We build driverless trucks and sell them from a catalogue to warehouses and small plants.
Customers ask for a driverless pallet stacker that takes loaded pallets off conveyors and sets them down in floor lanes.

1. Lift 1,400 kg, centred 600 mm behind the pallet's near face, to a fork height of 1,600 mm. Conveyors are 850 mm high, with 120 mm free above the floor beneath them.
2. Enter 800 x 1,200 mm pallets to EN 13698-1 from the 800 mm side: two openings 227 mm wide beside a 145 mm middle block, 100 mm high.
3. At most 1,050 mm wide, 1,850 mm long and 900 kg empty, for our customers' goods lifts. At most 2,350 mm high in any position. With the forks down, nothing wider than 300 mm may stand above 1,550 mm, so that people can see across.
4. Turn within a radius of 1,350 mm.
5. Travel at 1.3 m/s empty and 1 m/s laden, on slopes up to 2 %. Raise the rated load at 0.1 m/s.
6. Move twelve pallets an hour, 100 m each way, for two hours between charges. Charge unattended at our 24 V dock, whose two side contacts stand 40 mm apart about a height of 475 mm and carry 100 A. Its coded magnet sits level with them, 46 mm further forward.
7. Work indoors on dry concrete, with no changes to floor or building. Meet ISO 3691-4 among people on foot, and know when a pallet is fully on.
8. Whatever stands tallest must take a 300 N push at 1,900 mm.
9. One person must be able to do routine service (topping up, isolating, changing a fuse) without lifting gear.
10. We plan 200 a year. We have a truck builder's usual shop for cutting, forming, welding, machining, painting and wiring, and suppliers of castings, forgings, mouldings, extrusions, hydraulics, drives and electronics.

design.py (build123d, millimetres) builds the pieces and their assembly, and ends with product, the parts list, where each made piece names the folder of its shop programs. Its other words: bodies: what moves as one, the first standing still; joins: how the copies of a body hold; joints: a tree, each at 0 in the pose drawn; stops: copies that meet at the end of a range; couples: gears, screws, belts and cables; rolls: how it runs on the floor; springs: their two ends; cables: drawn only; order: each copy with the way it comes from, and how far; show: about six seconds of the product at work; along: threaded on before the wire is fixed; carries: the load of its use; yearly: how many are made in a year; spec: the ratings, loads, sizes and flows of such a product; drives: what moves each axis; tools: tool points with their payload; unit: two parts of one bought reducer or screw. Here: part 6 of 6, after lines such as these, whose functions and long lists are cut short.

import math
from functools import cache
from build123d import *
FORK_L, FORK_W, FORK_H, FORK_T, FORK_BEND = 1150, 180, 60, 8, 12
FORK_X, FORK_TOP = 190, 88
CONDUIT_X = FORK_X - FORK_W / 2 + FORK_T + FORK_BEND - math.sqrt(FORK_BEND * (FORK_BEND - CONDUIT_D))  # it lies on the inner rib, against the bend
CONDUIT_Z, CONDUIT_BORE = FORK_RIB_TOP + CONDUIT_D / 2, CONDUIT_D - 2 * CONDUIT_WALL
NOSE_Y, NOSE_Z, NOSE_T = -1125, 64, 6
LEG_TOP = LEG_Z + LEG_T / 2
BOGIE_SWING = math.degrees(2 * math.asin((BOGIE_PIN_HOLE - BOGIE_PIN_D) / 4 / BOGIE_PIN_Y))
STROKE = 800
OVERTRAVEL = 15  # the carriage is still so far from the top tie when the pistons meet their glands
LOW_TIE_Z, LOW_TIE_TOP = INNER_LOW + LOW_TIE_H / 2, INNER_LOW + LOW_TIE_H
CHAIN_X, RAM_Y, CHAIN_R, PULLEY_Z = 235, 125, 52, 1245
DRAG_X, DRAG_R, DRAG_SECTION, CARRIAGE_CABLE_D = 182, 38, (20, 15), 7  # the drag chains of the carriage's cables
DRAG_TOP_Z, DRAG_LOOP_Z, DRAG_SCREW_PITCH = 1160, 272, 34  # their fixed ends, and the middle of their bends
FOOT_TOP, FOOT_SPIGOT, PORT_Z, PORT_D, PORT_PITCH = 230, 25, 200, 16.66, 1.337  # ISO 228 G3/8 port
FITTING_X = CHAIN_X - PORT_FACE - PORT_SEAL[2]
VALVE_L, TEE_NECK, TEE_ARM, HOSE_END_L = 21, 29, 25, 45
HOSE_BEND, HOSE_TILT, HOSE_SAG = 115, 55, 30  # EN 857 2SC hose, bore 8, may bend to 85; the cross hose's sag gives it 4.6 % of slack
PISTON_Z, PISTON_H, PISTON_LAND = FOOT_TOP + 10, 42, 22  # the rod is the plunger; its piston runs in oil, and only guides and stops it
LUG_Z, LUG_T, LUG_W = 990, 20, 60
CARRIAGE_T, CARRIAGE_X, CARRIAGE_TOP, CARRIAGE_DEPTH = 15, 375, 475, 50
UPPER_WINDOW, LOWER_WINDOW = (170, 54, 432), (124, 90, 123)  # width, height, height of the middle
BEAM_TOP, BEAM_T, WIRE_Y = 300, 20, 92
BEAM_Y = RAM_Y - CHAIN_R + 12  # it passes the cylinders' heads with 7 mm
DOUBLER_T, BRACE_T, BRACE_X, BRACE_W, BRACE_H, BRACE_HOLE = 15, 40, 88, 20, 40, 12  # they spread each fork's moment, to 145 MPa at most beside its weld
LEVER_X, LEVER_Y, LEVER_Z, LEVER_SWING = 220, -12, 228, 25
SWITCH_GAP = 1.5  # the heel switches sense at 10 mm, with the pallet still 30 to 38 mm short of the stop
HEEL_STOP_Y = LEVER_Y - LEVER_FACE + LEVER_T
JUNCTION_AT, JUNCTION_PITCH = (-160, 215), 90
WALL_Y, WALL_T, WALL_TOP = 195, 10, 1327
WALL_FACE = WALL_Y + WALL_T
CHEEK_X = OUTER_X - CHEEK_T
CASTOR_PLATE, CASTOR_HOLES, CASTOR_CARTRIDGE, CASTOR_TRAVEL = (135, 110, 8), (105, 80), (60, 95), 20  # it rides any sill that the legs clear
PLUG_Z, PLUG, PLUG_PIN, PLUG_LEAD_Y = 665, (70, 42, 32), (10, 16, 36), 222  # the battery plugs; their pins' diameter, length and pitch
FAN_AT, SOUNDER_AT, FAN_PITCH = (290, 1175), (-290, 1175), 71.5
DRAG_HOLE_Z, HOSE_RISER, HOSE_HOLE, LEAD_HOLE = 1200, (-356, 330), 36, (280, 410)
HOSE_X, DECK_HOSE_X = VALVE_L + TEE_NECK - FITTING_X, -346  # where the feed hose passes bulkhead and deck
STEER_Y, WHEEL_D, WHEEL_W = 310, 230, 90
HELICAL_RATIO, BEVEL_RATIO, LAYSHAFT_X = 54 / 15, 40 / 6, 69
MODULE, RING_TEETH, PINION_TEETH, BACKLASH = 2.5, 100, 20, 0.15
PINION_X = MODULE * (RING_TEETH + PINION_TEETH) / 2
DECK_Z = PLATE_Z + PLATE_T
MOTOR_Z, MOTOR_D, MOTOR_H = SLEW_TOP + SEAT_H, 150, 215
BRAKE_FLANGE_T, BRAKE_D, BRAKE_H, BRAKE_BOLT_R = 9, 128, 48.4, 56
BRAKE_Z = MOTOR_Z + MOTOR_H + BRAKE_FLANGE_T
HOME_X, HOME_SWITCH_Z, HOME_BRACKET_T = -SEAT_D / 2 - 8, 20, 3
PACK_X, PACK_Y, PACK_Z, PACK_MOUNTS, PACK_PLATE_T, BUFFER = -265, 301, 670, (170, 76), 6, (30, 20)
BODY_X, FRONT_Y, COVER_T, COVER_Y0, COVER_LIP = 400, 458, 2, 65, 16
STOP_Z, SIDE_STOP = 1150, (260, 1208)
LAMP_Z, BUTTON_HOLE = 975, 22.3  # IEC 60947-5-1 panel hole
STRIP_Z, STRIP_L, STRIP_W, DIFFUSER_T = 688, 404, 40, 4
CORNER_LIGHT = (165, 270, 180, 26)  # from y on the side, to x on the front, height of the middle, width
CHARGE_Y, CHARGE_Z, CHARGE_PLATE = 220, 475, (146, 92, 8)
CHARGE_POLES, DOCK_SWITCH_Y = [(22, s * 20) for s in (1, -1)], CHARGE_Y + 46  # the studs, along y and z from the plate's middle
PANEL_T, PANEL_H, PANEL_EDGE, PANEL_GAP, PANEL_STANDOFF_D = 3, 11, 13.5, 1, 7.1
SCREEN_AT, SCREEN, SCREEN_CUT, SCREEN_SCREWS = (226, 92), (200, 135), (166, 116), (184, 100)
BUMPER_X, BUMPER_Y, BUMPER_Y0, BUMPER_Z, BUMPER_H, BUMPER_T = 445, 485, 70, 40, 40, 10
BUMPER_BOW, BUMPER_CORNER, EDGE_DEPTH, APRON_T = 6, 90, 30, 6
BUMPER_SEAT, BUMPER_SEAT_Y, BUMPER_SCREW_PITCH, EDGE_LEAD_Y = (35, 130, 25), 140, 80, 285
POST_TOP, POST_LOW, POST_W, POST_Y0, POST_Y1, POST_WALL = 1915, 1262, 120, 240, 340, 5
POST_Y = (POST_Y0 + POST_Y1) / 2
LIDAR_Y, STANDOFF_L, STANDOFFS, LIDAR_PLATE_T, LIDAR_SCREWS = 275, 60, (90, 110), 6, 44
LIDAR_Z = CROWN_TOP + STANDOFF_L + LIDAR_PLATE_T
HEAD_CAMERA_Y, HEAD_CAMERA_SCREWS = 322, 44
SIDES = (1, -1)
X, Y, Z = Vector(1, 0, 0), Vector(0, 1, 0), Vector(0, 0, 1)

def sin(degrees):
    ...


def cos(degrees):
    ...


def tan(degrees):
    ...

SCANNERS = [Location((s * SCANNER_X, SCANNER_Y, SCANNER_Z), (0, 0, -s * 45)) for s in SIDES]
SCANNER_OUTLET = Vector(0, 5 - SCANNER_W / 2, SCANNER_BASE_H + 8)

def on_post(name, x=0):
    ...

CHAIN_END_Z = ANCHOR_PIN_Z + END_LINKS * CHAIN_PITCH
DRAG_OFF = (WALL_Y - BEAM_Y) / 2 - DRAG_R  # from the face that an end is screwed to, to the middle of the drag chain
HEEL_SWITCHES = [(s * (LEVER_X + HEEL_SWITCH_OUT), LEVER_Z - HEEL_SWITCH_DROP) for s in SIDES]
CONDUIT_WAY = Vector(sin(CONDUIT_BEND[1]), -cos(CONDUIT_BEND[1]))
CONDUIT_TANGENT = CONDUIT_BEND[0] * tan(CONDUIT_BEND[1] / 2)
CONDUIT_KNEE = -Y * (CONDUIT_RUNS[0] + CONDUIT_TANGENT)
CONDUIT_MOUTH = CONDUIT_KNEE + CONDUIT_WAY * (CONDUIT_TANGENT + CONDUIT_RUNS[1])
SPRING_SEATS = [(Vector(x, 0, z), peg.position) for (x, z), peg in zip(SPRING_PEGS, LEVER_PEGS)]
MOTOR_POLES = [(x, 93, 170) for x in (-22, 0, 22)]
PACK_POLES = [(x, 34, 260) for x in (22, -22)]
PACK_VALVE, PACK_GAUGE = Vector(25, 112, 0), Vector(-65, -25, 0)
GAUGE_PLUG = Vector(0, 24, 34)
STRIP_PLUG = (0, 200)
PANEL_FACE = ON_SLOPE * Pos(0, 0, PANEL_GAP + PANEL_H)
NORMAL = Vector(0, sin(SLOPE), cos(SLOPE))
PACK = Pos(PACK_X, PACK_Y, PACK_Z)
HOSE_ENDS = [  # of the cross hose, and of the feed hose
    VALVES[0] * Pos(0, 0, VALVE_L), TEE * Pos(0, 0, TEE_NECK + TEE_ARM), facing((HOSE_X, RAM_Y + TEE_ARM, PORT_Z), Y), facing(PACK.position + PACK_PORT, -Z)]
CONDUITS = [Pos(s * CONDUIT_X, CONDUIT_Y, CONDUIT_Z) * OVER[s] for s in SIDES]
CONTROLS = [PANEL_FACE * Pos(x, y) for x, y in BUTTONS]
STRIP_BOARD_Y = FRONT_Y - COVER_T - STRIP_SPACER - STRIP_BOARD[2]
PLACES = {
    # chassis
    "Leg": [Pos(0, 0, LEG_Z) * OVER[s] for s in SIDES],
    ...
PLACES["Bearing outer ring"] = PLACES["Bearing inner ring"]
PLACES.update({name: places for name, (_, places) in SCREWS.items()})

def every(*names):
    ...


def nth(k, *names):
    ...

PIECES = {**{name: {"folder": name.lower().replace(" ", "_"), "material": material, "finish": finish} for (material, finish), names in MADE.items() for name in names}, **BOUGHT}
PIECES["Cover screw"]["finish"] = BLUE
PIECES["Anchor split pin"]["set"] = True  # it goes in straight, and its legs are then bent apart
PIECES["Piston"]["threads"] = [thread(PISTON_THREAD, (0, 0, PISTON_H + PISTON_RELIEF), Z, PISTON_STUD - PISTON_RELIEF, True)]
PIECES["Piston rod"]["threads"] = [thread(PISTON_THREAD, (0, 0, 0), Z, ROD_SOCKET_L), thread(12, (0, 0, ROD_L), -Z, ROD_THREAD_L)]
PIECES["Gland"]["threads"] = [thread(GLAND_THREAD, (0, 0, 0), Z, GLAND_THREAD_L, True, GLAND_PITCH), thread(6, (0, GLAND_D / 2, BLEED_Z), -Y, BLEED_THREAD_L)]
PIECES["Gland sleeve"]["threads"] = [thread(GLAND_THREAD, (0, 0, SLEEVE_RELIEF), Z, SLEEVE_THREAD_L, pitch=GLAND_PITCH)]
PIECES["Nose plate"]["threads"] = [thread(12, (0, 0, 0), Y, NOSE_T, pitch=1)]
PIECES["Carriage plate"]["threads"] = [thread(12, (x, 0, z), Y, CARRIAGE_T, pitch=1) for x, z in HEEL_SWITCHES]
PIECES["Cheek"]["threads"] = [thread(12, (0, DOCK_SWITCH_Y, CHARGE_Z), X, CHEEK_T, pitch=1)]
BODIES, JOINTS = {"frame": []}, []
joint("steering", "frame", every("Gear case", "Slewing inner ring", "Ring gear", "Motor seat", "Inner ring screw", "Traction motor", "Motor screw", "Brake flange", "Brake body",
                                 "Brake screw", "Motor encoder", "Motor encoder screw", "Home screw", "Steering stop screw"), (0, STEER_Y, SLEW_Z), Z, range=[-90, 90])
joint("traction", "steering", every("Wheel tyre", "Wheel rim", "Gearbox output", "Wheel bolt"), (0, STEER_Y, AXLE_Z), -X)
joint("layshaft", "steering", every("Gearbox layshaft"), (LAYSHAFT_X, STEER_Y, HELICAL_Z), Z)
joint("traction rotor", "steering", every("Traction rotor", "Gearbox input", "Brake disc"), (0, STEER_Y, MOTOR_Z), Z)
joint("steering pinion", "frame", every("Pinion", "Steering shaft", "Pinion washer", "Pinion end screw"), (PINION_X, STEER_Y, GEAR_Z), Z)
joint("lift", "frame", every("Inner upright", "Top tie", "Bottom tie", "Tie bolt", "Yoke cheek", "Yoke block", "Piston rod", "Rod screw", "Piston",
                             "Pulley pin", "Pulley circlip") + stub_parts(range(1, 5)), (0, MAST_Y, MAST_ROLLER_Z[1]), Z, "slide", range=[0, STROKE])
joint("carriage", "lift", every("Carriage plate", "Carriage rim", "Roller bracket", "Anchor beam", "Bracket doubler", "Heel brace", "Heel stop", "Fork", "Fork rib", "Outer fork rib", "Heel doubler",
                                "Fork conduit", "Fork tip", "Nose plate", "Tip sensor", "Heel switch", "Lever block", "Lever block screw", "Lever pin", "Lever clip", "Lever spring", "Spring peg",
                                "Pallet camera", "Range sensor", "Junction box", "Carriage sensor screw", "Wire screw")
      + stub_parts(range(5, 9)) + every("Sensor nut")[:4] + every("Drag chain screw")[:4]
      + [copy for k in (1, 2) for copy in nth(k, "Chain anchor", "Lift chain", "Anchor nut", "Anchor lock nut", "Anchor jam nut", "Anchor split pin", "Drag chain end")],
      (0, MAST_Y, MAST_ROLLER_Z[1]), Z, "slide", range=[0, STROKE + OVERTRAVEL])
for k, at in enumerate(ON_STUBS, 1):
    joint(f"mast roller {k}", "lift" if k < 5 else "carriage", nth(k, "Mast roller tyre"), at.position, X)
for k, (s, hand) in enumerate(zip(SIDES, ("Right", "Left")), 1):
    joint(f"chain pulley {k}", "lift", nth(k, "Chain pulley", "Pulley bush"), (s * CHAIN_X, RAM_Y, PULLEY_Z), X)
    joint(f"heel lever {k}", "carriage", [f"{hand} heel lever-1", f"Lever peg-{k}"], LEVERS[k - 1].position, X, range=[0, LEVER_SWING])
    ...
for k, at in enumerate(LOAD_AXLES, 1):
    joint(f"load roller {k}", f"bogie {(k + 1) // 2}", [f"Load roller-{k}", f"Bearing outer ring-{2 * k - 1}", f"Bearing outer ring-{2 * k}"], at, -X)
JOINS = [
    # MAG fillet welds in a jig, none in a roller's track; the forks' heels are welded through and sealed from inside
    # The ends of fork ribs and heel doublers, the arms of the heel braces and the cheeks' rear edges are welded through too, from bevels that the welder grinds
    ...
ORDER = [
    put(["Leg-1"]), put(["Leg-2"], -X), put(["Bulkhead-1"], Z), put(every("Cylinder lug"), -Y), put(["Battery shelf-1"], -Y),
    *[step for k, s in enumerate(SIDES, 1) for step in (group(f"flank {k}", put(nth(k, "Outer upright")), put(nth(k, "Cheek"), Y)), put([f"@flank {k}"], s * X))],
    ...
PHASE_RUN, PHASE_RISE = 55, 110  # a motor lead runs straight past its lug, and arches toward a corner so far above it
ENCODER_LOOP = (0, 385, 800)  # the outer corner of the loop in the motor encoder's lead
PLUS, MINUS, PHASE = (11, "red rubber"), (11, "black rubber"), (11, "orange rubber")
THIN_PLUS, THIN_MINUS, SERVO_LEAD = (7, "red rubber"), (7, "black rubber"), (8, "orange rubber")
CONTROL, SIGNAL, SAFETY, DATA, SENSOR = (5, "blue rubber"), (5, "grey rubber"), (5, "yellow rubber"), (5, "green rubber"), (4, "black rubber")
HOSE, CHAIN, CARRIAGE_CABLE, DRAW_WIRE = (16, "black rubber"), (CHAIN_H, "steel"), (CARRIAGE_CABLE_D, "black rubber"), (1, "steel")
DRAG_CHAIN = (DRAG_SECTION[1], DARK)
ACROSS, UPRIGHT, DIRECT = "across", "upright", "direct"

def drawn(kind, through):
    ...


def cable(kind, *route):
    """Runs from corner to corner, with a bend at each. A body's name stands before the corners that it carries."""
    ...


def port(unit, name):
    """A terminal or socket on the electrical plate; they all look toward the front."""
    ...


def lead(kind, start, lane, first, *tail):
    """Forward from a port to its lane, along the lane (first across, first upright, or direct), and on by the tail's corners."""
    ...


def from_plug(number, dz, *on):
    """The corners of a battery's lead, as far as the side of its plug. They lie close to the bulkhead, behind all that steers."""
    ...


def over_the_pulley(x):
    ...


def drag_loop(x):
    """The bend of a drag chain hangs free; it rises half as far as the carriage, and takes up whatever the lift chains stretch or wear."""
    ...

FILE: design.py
def to_carriage(s, z):
    x = s * DRAG_X
    return [(x, WALL_FACE + 20, DRAG_HOLE_Z), (x, DRAG_RUNS[0], DRAG_HOLE_Z), *drag_loop(x), (x, DRAG_RUNS[1], z)]


def from_below(at, depth=20):
    """Up to the back of something on the top panel."""
    return [at.position - NORMAL * depth, at.position]


def to_control(at):
    corner = from_below(at)[0]
    return [corner - Z * 60, *from_below(at)]


def up_the_post(x, y, fitting):
    end = on_post(fitting).position
    return [(x, y, POST_LOW - 60), (x, y, end.Z), end]


def riser(x, y, top, *foot):
    return [(x, y, top), (x, y, Vector(foot[0]).Z), *foot]


def motor_phase(name, k):
    """It arches up and toward the front, which gives it the length for the steering's whole range."""
    x, y, z = MOTOR_POLES[k]
    start, end = port("Traction controller", name), Vector(x, STEER_Y + y, MOTOR_Z + z)
    return cable(PHASE, start, start + Y * PHASE_RUN, (start.X, end.Y + 20, start.Z + PHASE_RISE), "steering", end + Z * 70, end)


def fork_lead(k, dx):
    """Through the conduit, the carriage plate and the heel brace, and up the back of the carriage."""
    s, turn, inboard = SIDES[k], CARRIAGE_T + BRACE_T / 2 + BRACE_HOLE / 4, BRACE_X - 20
    in_conduit = [(CONDUITS[k] * Pos(at)).position for at in (CONDUIT_MOUTH + CONDUIT_WAY * 8, CONDUIT_KNEE + CONDUIT_WAY * CONDUIT_TANGENT / 2, CONDUIT_KNEE + Y * CONDUIT_TANGENT / 2)]
    plug = Vector(JUNCTION_AT[0] + dx, JUNCTION_FACE, JUNCTION_AT[1] - 28)
    level = plug.Z - 28 - 6 * k
    return cable(SENSOR, "carriage", (s * FORK_X, NOSE_Y + 31, NOSE_Z), (s * FORK_X, NOSE_Y + 50, NOSE_Z), *in_conduit, (s * CONDUIT_X, turn, CONDUIT_Z), (s * inboard, turn, CONDUIT_Z),
                 (s * inboard, turn, LOW_TIE_TOP - 10), (s * inboard, CARRIAGE_LANE, level), (plug.X, CARRIAGE_LANE, level), (plug.X, CARRIAGE_LANE, plug.Z), plug)


def cross_hose():
    """It sags between the cylinders, in two S bends."""
    start, end = HOSE_MOUTHS[:2]
    span = (end - start).length
    slope = 2 * math.degrees(math.atan(2 * HOSE_SAG / span))
    way = (end - start).normalized()
    stations = [(0, 0, 0), (0.25, 0.5, slope), (0.5, 1, 0), (0.75, 0.5, -slope), (1, 0, 0)]
    return drawn(HOSE, [("frame", start + way * span * along - Z * HOSE_SAG * sag, way * cos(dip) - Z * sin(dip)) for along, sag, dip in stations])


def carriage_lead(at, dx, dz):
    plug = Vector(JUNCTION_AT[0] + dx, JUNCTION_FACE, JUNCTION_AT[1] + dz)
    return cable(SENSOR, "carriage", at, (at[0], CARRIAGE_LANE, at[2]), (at[0], CARRIAGE_LANE, plug.Z), (plug.X, CARRIAGE_LANE, plug.Z), plug)


JUNCTION_FACE, CARRIAGE_LANE, CAMERA_BACK = CARRIAGE_T + 22, CARRIAGE_T + BRACE_T + 3, CARRIAGE_T + 26
DRAG_RUNS, BEHIND_CARRIAGE, BEHIND_WALL = (WALL_Y - DRAG_OFF, BEAM_Y + DRAG_OFF), CARRIAGE_DEPTH + 20, WALL_Y - 15
CONTACTS_BACK = [at * Pos(0, 0, -PANEL_T - 42) for at in CONTROLS]
BRAKE_LEAD = [Vector(r * cos(60), STEER_Y + r * sin(60), BRAKE_Z + 30) for r in (BRAKE_D / 2 + 30, BRAKE_D / 2 + 8)]
ENCODER_LEAD = [Vector(0, STEER_Y + r, BRAKE_Z + BRAKE_H + 18) for r in (60, 37)]
CHARGE_STUDS = [Vector(BODY_X - 25, CHARGE_Y + y, CHARGE_Z + z) for y, z in CHARGE_POLES]
SCANNER_LEADS = [(at * Pos(SCANNER_OUTLET)).position for at in SCANNERS]
HOSE_MOUTHS = [(at * Pos(0, 0, HOSE_END_L)).position for at in HOSE_ENDS]
GAUGE_LEAD, DOCK_LEAD = (PLACES["Pressure sensor"][0] * Pos(GAUGE_PLUG)).position, (PLACES["Dock switch"][0] * Pos(0, 0, -46)).position
PUMP_POLES = [(PACK * Pos(at)).position for at in PACK_POLES]
CABLES = [
    # lift chains, drag chains, oil hoses and the height encoder's wire
    *[cable(CHAIN, (s * CHAIN_X, RAM_Y + CHAIN_R, LUG_Z + LUG_T + CHAIN_END_Z), *over_the_pulley(s * CHAIN_X), (s * CHAIN_X, RAM_Y - CHAIN_R, BEAM_TOP + CHAIN_END_Z)) for s in SIDES],
    *[cable(DRAG_CHAIN, (s * DRAG_X, DRAG_RUNS[0], DRAG_TOP_Z), *drag_loop(s * DRAG_X), (s * DRAG_X, DRAG_RUNS[1], BEAM_TOP - BEAM_T / 2)) for s in SIDES],
    cross_hose(),
    cable(HOSE, HOSE_MOUTHS[2], (HOSE_X, HOSE_RISER[1], PORT_Z), (*HOSE_RISER, PORT_Z + (HOSE_X - HOSE_RISER[0]) / tan(HOSE_TILT)), HOSE_MOUTHS[3]),
    cable(DRAW_WIRE, (0, WIRE_Y, LEG_TOP + 92), "carriage", (0, WIRE_Y, BEAM_TOP - BEAM_T - 6)),
    # battery and drives
    lead(PLUS, port("Main fuse", "battery 1"), 295, DIRECT, *from_plug(1, 8, (172, 0))),
    lead(PLUS, port("Main fuse", "battery 2"), 295, DIRECT, *from_plug(2, 8, (225, -40), (30, -40), (-35, 0))),
    lead(MINUS, port("Minus block", "battery 1"), 325, DIRECT, *from_plug(1, -8, (195, 0))),
    lead(MINUS, port("Minus block", "battery 2"), 310, DIRECT, *from_plug(2, -8, (180, -40), (22, -40), (-43, 0))),
    lead(PLUS, port("Main fuse", "out"), 325, DIRECT, port("Main contactor", "in")),
    lead(PLUS, port("Main contactor", "out"), 335, ACROSS, port("Plus block", "in")),
    lead(CONTROL, port("Main fuse", "precharge"), 300, DIRECT, port("Precharge relay", "in")),
    lead(CONTROL, port("Precharge relay", "out"), 285, DIRECT, port("Plus block", "precharge")),
    lead(PLUS, port("Plus block", "traction"), 335, DIRECT, port("Traction controller", "B+")),
    lead(MINUS, port("Minus block", "traction"), 325, DIRECT, port("Traction controller", "B-")),
    lead(PLUS, port("Plus block", "pump"), 385, ACROSS, port("Pump controller", "B+")),
    lead(MINUS, port("Minus block", "pump"), 420, UPRIGHT, port("Pump controller", "B-")),
    lead(THIN_PLUS, port("Plus block", "steering"), 290, DIRECT, port("Steering drive", "B+")),
    lead(THIN_MINUS, port("Minus block", "steering"), 290, ACROSS, port("Steering drive", "B-")),
    lead(PLUS, port("Charge contactor", "in"), 325, DIRECT, *riser(300, CHARGE_STUDS[0].Y, 640, CHARGE_STUDS[0])),
    lead(PLUS, port("Charge contactor", "out"), 330, DIRECT, port("Main fuse", "charge")),
    lead(MINUS, port("Return contactor", "in"), 325, DIRECT, *riser(270, CHARGE_STUDS[1].Y, 620, CHARGE_STUDS[1])),
    lead(MINUS, port("Return contactor", "out"), 345, DIRECT, port("Minus block", "charge")),
    *[cable(kind, port("Pump controller", name), (at.X, at.Y, port("Pump controller", name).Z), at) for kind, name, at in zip((PLUS, MINUS), ("M+", "M-"), PUMP_POLES)],
    *[motor_phase(name, k) for k, name in enumerate("WVU")],
    lead(SIGNAL, port("Traction controller", "brake"), 425, DIRECT, (BRAKE_LEAD[0].X, BRAKE_LEAD[0].Y, 822), "steering", *BRAKE_LEAD),
    lead(SIGNAL, port("Traction controller", "encoder"), 305, DIRECT, ENCODER_LOOP, "steering", ENCODER_LEAD[0] + Z * 35, *ENCODER_LEAD),
    lead(SERVO_LEAD, port("Steering drive", "motor"), 380, DIRECT, (PINION_X, STEER_Y + 44, DECK_Z + 185)),
    lead(SIGNAL, port("Steering drive", "encoder"), 370, DIRECT, (PINION_X, STEER_Y + 44, DECK_Z + 220)),
    lead(SIGNAL, port("Pump controller", "valve"), 395, UPRIGHT, (PACK_X + PACK_VALVE.X, PACK_Y + 94, 920), (PACK_X + PACK_VALVE.X, PACK_Y + 94, PACK_Z + 18)),
    # control supply
    lead(CONTROL, port("Main fuse", "control"), 335, DIRECT, port("Converter", "in")),
    lead(CONTROL, port("Minus block", "control"), 330, DIRECT, port("Converter", "return")),
    lead(CONTROL, port("Converter", "board"), 380, DIRECT, port("IO board", "supply")),
    lead(CONTROL, port("Converter", "computer"), 370, UPRIGHT, port("Computer", "supply")),
    lead(CONTROL, port("Converter", "safety"), 345, DIRECT, port("Safety controller", "supply")),
    lead(CONTROL, port("Converter", "key"), 348, UPRIGHT, *to_control(CONTACTS_BACK[4])),
    # stop circuit
    lead(SAFETY, port("Safety controller", "stop 1"), 385, ACROSS, (0, FRONT_Y - COVER_T - 42, STOP_Z)),
    lead(SAFETY, port("Safety controller", "stop 3"), 335, UPRIGHT, (BODY_X - 64, *SIDE_STOP), (BODY_X - COVER_T - 42, *SIDE_STOP)),
    lead(SAFETY, port("Safety controller", "stop 2"), 340, UPRIGHT, (64 - BODY_X, *SIDE_STOP), (COVER_T + 42 - BODY_X, *SIDE_STOP)),
    lead(SAFETY, port("Safety controller", "edge"), 355, DIRECT, *riser(CHEEK_X - 8, EDGE_LEAD_Y, 900, (BUMPER_X, EDGE_LEAD_Y, BUMPER_Z))),
    lead(SAFETY, port("Safety controller", "scanner 2"), 335, DIRECT, (SCANNER_LEADS[0].X, SCANNER_LEADS[0].Y, 960), SCANNER_LEADS[0]),
    lead(SAFETY, port("Safety controller", "scanner 1"), 411, ACROSS, (SCANNER_LEADS[1].X, SCANNER_LEADS[1].Y, 940), SCANNER_LEADS[1]),
    lead(SAFETY, port("Safety controller", "contactor"), 345, DIRECT, port("Main contactor", "coil")),
    lead(SAFETY, port("Safety controller", "mirror"), 390, DIRECT, port("Main contactor", "mirror")),
    lead(SAFETY, port("Safety controller", "precharge"), 345, ACROSS, port("Precharge relay", "coil")),
    *[lead(SAFETY, port("Safety controller", f"{pole} {name}"), lane, DIRECT, port(f"{pole.title()} contactor", name))
      for pole, lanes in (("charge", (370, 360, 360)), ("return", (360, 365, 380))) for name, lane in zip(("coil", "mirror", "pad"), lanes)],
    lead(SAFETY, port("Safety controller", "dock"), 395, DIRECT, *riser(DOCK_LEAD.X - 25, DOCK_LEAD.Y, 600, DOCK_LEAD)),
    lead(SAFETY, port("Safety controller", "pressure"), 360, DIRECT, (GAUGE_LEAD.X, GAUGE_LEAD.Y, 925), GAUGE_LEAD),
    lead(SAFETY, port("Safety controller", "traction"), 375, DIRECT, port("Traction controller", "enable")),
    lead(SAFETY, port("Safety controller", "pump"), 395, DIRECT, port("Pump controller", "enable")),
    lead(SAFETY, port("Safety controller", "steering"), 365, DIRECT, port("Steering drive", "enable")),
    lead(SAFETY, port("Safety controller", "speed"), 335, DIRECT, port("Traction controller", "speed")),
    lead(SAFETY, port("Safety controller", "angle"), 335, DIRECT, port("Steering drive", "angle")),
    lead(SAFETY, port("Safety controller", "height"), 345, DIRECT, (LEAD_HOLE[0], BEHIND_WALL, LEAD_HOLE[1]), (LEAD_HOLE[0], BEHIND_WALL, LEG_TOP + 45), (170, BEHIND_WALL, LEG_TOP + 45),
         (100, 135, LEG_TOP + 45), (46, 135, LEG_TOP + 45)),
    lead(CARRIAGE_CABLE, port("Safety controller", "carriage"), 365, UPRIGHT, *to_carriage(-1, 345), (-100, BEHIND_CARRIAGE, 345), (-100, BEHIND_CARRIAGE, 240),
         (JUNCTION_AT[0], BEHIND_CARRIAGE, 240), (JUNCTION_AT[0], JUNCTION_FACE, 240)),
    lead(SAFETY, port("Safety controller", "reset"), 380, DIRECT, *to_control(CONTACTS_BACK[5])),
    # data
    lead(DATA, port("Computer", "can"), 305, ACROSS, port("Pump controller", "can")),
    lead(DATA, port("Pump controller", "can out"), 305, ACROSS, port("Traction controller", "can")),
    lead(DATA, port("Traction controller", "can out"), 305, ACROSS, port("Steering drive", "can")),
    lead(DATA, port("Steering drive", "can out"), 285, DIRECT, port("IO board", "can")),
    lead(DATA, port("Computer", "battery 1"), 305, ACROSS, (45, PLUG_LEAD_Y, 878), *from_plug(1, 0, (45, 0))),
    lead(DATA, port("Computer", "battery 2"), 305, DIRECT, (-155, PLUG_LEAD_Y, 900), *from_plug(2, 0, (-155, 0))),
    lead(DATA, port("Computer", "safety"), 405, DIRECT, port("Safety controller", "net")),
    lead(DATA, port("Computer", "radio"), 390, DIRECT, port("Radio", "net")),
    lead(DATA, port("Computer", "screen"), 333, UPRIGHT, *to_control(PANEL_FACE * Pos(*SCREEN_AT, -34))),
    lead(DATA, port("Computer", "lidar"), 310, UPRIGHT, (0, LIDAR_Y, POST_LOW - 80), (0, LIDAR_Y, LIDAR_Z)),
    lead(DATA, port("Computer", "head"), 320, DIRECT, (0, LIDAR_Y + 13, POST_LOW - 50), (0, LIDAR_Y + 13, LIDAR_Z - 19), (0, HEAD_CAMERA_Y - 10, LIDAR_Z - 19)),
    lead(DATA, port("Computer", "floor"), 355, ACROSS, *up_the_post(0, POST_Y1 - 22, "Floor camera")),
    lead(SENSOR, port("Radio", "antenna"), 320, DIRECT, *up_the_post(36, POST_Y - 15, "Antenna")),
    lead(CARRIAGE_CABLE, port("Computer", "carriage"), 310, DIRECT, *to_carriage(1, UPPER_WINDOW[2]), (55, BEHIND_CARRIAGE, UPPER_WINDOW[2]), (55, CAMERA_BACK, UPPER_WINDOW[2])),
    # IO board
    lead(SIGNAL, port("IO board", "carriage"), 340, DIRECT, port("Safety controller", "carriage out")),
    lead(SIGNAL, port("IO board", "charge"), 340, DIRECT, port("Safety controller", "charge request")),
    lead(SIGNAL, port("IO board", "home"), 360, UPRIGHT, *riser(HOME_X - 73, STEER_Y, 860, (HOME_X - 46, STEER_Y, DECK_Z + HOME_SWITCH_Z))),
    lead(SIGNAL, port("IO board", "height"), 345, DIRECT, port("Safety controller", "height out")),
    lead(SIGNAL, port("IO board", "strip"), 430, UPRIGHT, (0, STRIP_BOARD_Y, STRIP_Z + STRIP_PLUG[1])),
    lead(SENSOR, port("IO board", "lamp"), 310, UPRIGHT, (0, FRONT_Y - COVER_T - 42, LAMP_Z)),
    lead(SENSOR, port("IO board", "corner 1"), 290, UPRIGHT, *riser(288, 405, 960, (288, 437.5, CORNER_LIGHT[2]))),
    lead(SENSOR, port("IO board", "corner 2"), 340, DIRECT, *riser(-288, 405, 960, (-288, 437.5, CORNER_LIGHT[2]))),
    lead(SENSOR, port("IO board", "spot"), 275, DIRECT, *up_the_post(0, POST_Y1 - 36, "Spot lamp")),
    lead(SENSOR, port("IO board", "fan"), 355, DIRECT, (FAN_AT[0], WALL_FACE + 15, FAN_AT[1] - 65), (FAN_AT[0], WALL_FACE + 15, FAN_AT[1] - 40)),
    lead(SENSOR, port("IO board", "sounder"), 290, UPRIGHT, (SOUNDER_AT[0], WALL_FACE + 38, SOUNDER_AT[1])),
    lead(SIGNAL, port("IO board", "tower"), 275, ACROSS, *up_the_post(-36, POST_Y - 15, "Signal tower")),
    lead(SIGNAL, port("IO board", "panel"), 390, DIRECT, *to_control(CONTACTS_BACK[3] * Pos(0, 10))),
    *[cable(SENSOR, *reversed(from_below(CONTACTS_BACK[a] * Pos(0, -10), 18)), *from_below(CONTACTS_BACK[b] * Pos(0, 10), 18)) for a, b in ((3, 0), (0, 1), (1, 2))],
    # on the carriage
    fork_lead(0, 15), fork_lead(1, -15), carriage_lead((0, CAMERA_BACK, LOWER_WINDOW[2] + 22), 15, -14),
    *[carriage_lead((x, HEEL_STOP_Y + SWITCH_GAP + 46, z), s * 15, 0) for s, (x, z) in zip(SIDES, HEEL_SWITCHES)]]


def lifted(height):
    """The chains roll their pulleys along as the mast rises."""
    return {"lift": height, **{f"chain pulley {k}": -round(math.degrees(height / CHAIN_R)) for k in (1, 2)}}


product = {
    "name": "Driverless pallet stacker",
    "yearly": 200,
    "pieces": PIECES,
    "bodies": BODIES,
    "joins": JOINS,
    "joints": JOINTS,
    "stops": [
        {"joint": "lift", "at": 0, "between": ["Piston-1", "Cylinder foot-1"]}, {"joint": "lift", "at": STROKE, "between": ["Piston-1", "Gland-1"]},
        {"joint": "carriage", "at": 0, "between": ["Roller bracket-1", "Bottom tie-1"]}, {"joint": "carriage", "at": STROKE + OVERTRAVEL, "between": ["Roller bracket-1", "Top tie-1"]},
        *[{"joint": f"heel lever {k}", "at": at, "between": [f"{hand} heel lever-1", stop]}
          for k, hand in ((1, "Right"), (2, "Left")) for at, stop in ((0, "Carriage plate-1"), (LEVER_SWING, f"Heel stop-{k}"))],
        *[{"joint": f"castor spring {k}", "at": at, "between": nth(k, "Castor plunger", "Castor plate")} for k in (1, 2) for at in (0, CASTOR_TRAVEL)],
        *[{"joint": f"bogie {k}", "at": s * BOGIE_SWING, "between": nth(2 * k, "Rocker", "Bogie stop pin")} for k in (1, 2) for s in SIDES]],
    "couples": [
        {"follows": "carriage", "drive": "lift", "ratio": 1, "cable": True},  # by the two leaf chains
        {"follows": "layshaft", "drive": "traction", "ratio": BEVEL_RATIO, "between": ["Gearbox layshaft-1", "Gearbox output-1"], "unit": True},
        {"follows": "traction rotor", "drive": "layshaft", "ratio": -HELICAL_RATIO, "between": ["Gearbox input-1", "Gearbox layshaft-1"], "unit": True},
        {"follows": "steering pinion", "drive": "steering", "ratio": -RING_TEETH / PINION_TEETH, "between": ["Pinion-1", "Ring gear-1"]}],
    "springs": [{"copy": f"Lever spring-{k}", "from": ["carriage", list(a)], "to": [f"heel lever {k}", list(b)]} for k, (a, b) in enumerate(SPRING_SEATS, 1)],
    "rolls": {"along": [0, 1, 0], "driven_by": "traction",
              "wheels": [["traction", "Wheel tyre-1"], *[[f"load roller {k}", f"Load roller-{k}"] for k in range(1, 5)], *[[f"castor wheel {k}", f"Castor wheel-{k}"] for k in (1, 2)]]},
    "drives": [
        {"joint": "traction", "by": ["Traction motor-1", "Traction rotor-1"], "rated": 105, "peak": 300, "speed": 750, "brake": True},
        {"joint": "steering", "by": ["Steering motor-1", "Steering shaft-1"], "rated": 215, "peak": 600, "speed": 90},
        {"joint": "lift", "by": ["Barrel-1", "Piston rod-1"], "rated": 34000, "peak": 35000, "speed": 60, "brake": True}],  # both rods, at 135 bar and at the relief valve's 140; the brake is a check valve
    "tools": [{"on": "Fork-1", "at": [0, -600, FORK_TOP], "payload_kg": 1400}],
    "carries": [{"on": every("Fork"), "newtons": 13700}],
    "cables": CABLES,
    "order": ORDER,
    "show": [
        {"move": {"traction": -300}, "seconds": 1}, {"move": {"heel lever 1": LEVER_SWING, "heel lever 2": LEVER_SWING}, "seconds": 0.3}, {"move": lifted(80), "seconds": 0.5},
        {"move": {"traction": 0}, "seconds": 1}, {"move": {"steering": 70}, "seconds": 0.5}, {"move": {"steering": 0}, "seconds": 0.5},
        {"move": lifted(STROKE), "seconds": 1.6}, {"move": {**lifted(0), "heel lever 1": 0, "heel lever 2": 0}, "seconds": 1.2}],
    "spec": {
        "size": [2 * (BUMPER_X + EDGE_DEPTH), FORK_L + BUMPER_Y + EDGE_DEPTH, 2080],
        "grams": 780000,
        "volts": 24, "watts": 4500, "ip": 20,
        "flows": [{"of": "oil", "bar": 175, "in": [s * (FITTING_X - 45), RAM_Y, PORT_Z], "out": [s * CHAIN_X, RAM_Y, PISTON_Z - 2], "bore": 6} for s in SIDES]},  # built for a quarter more than the relief valve's 140
}
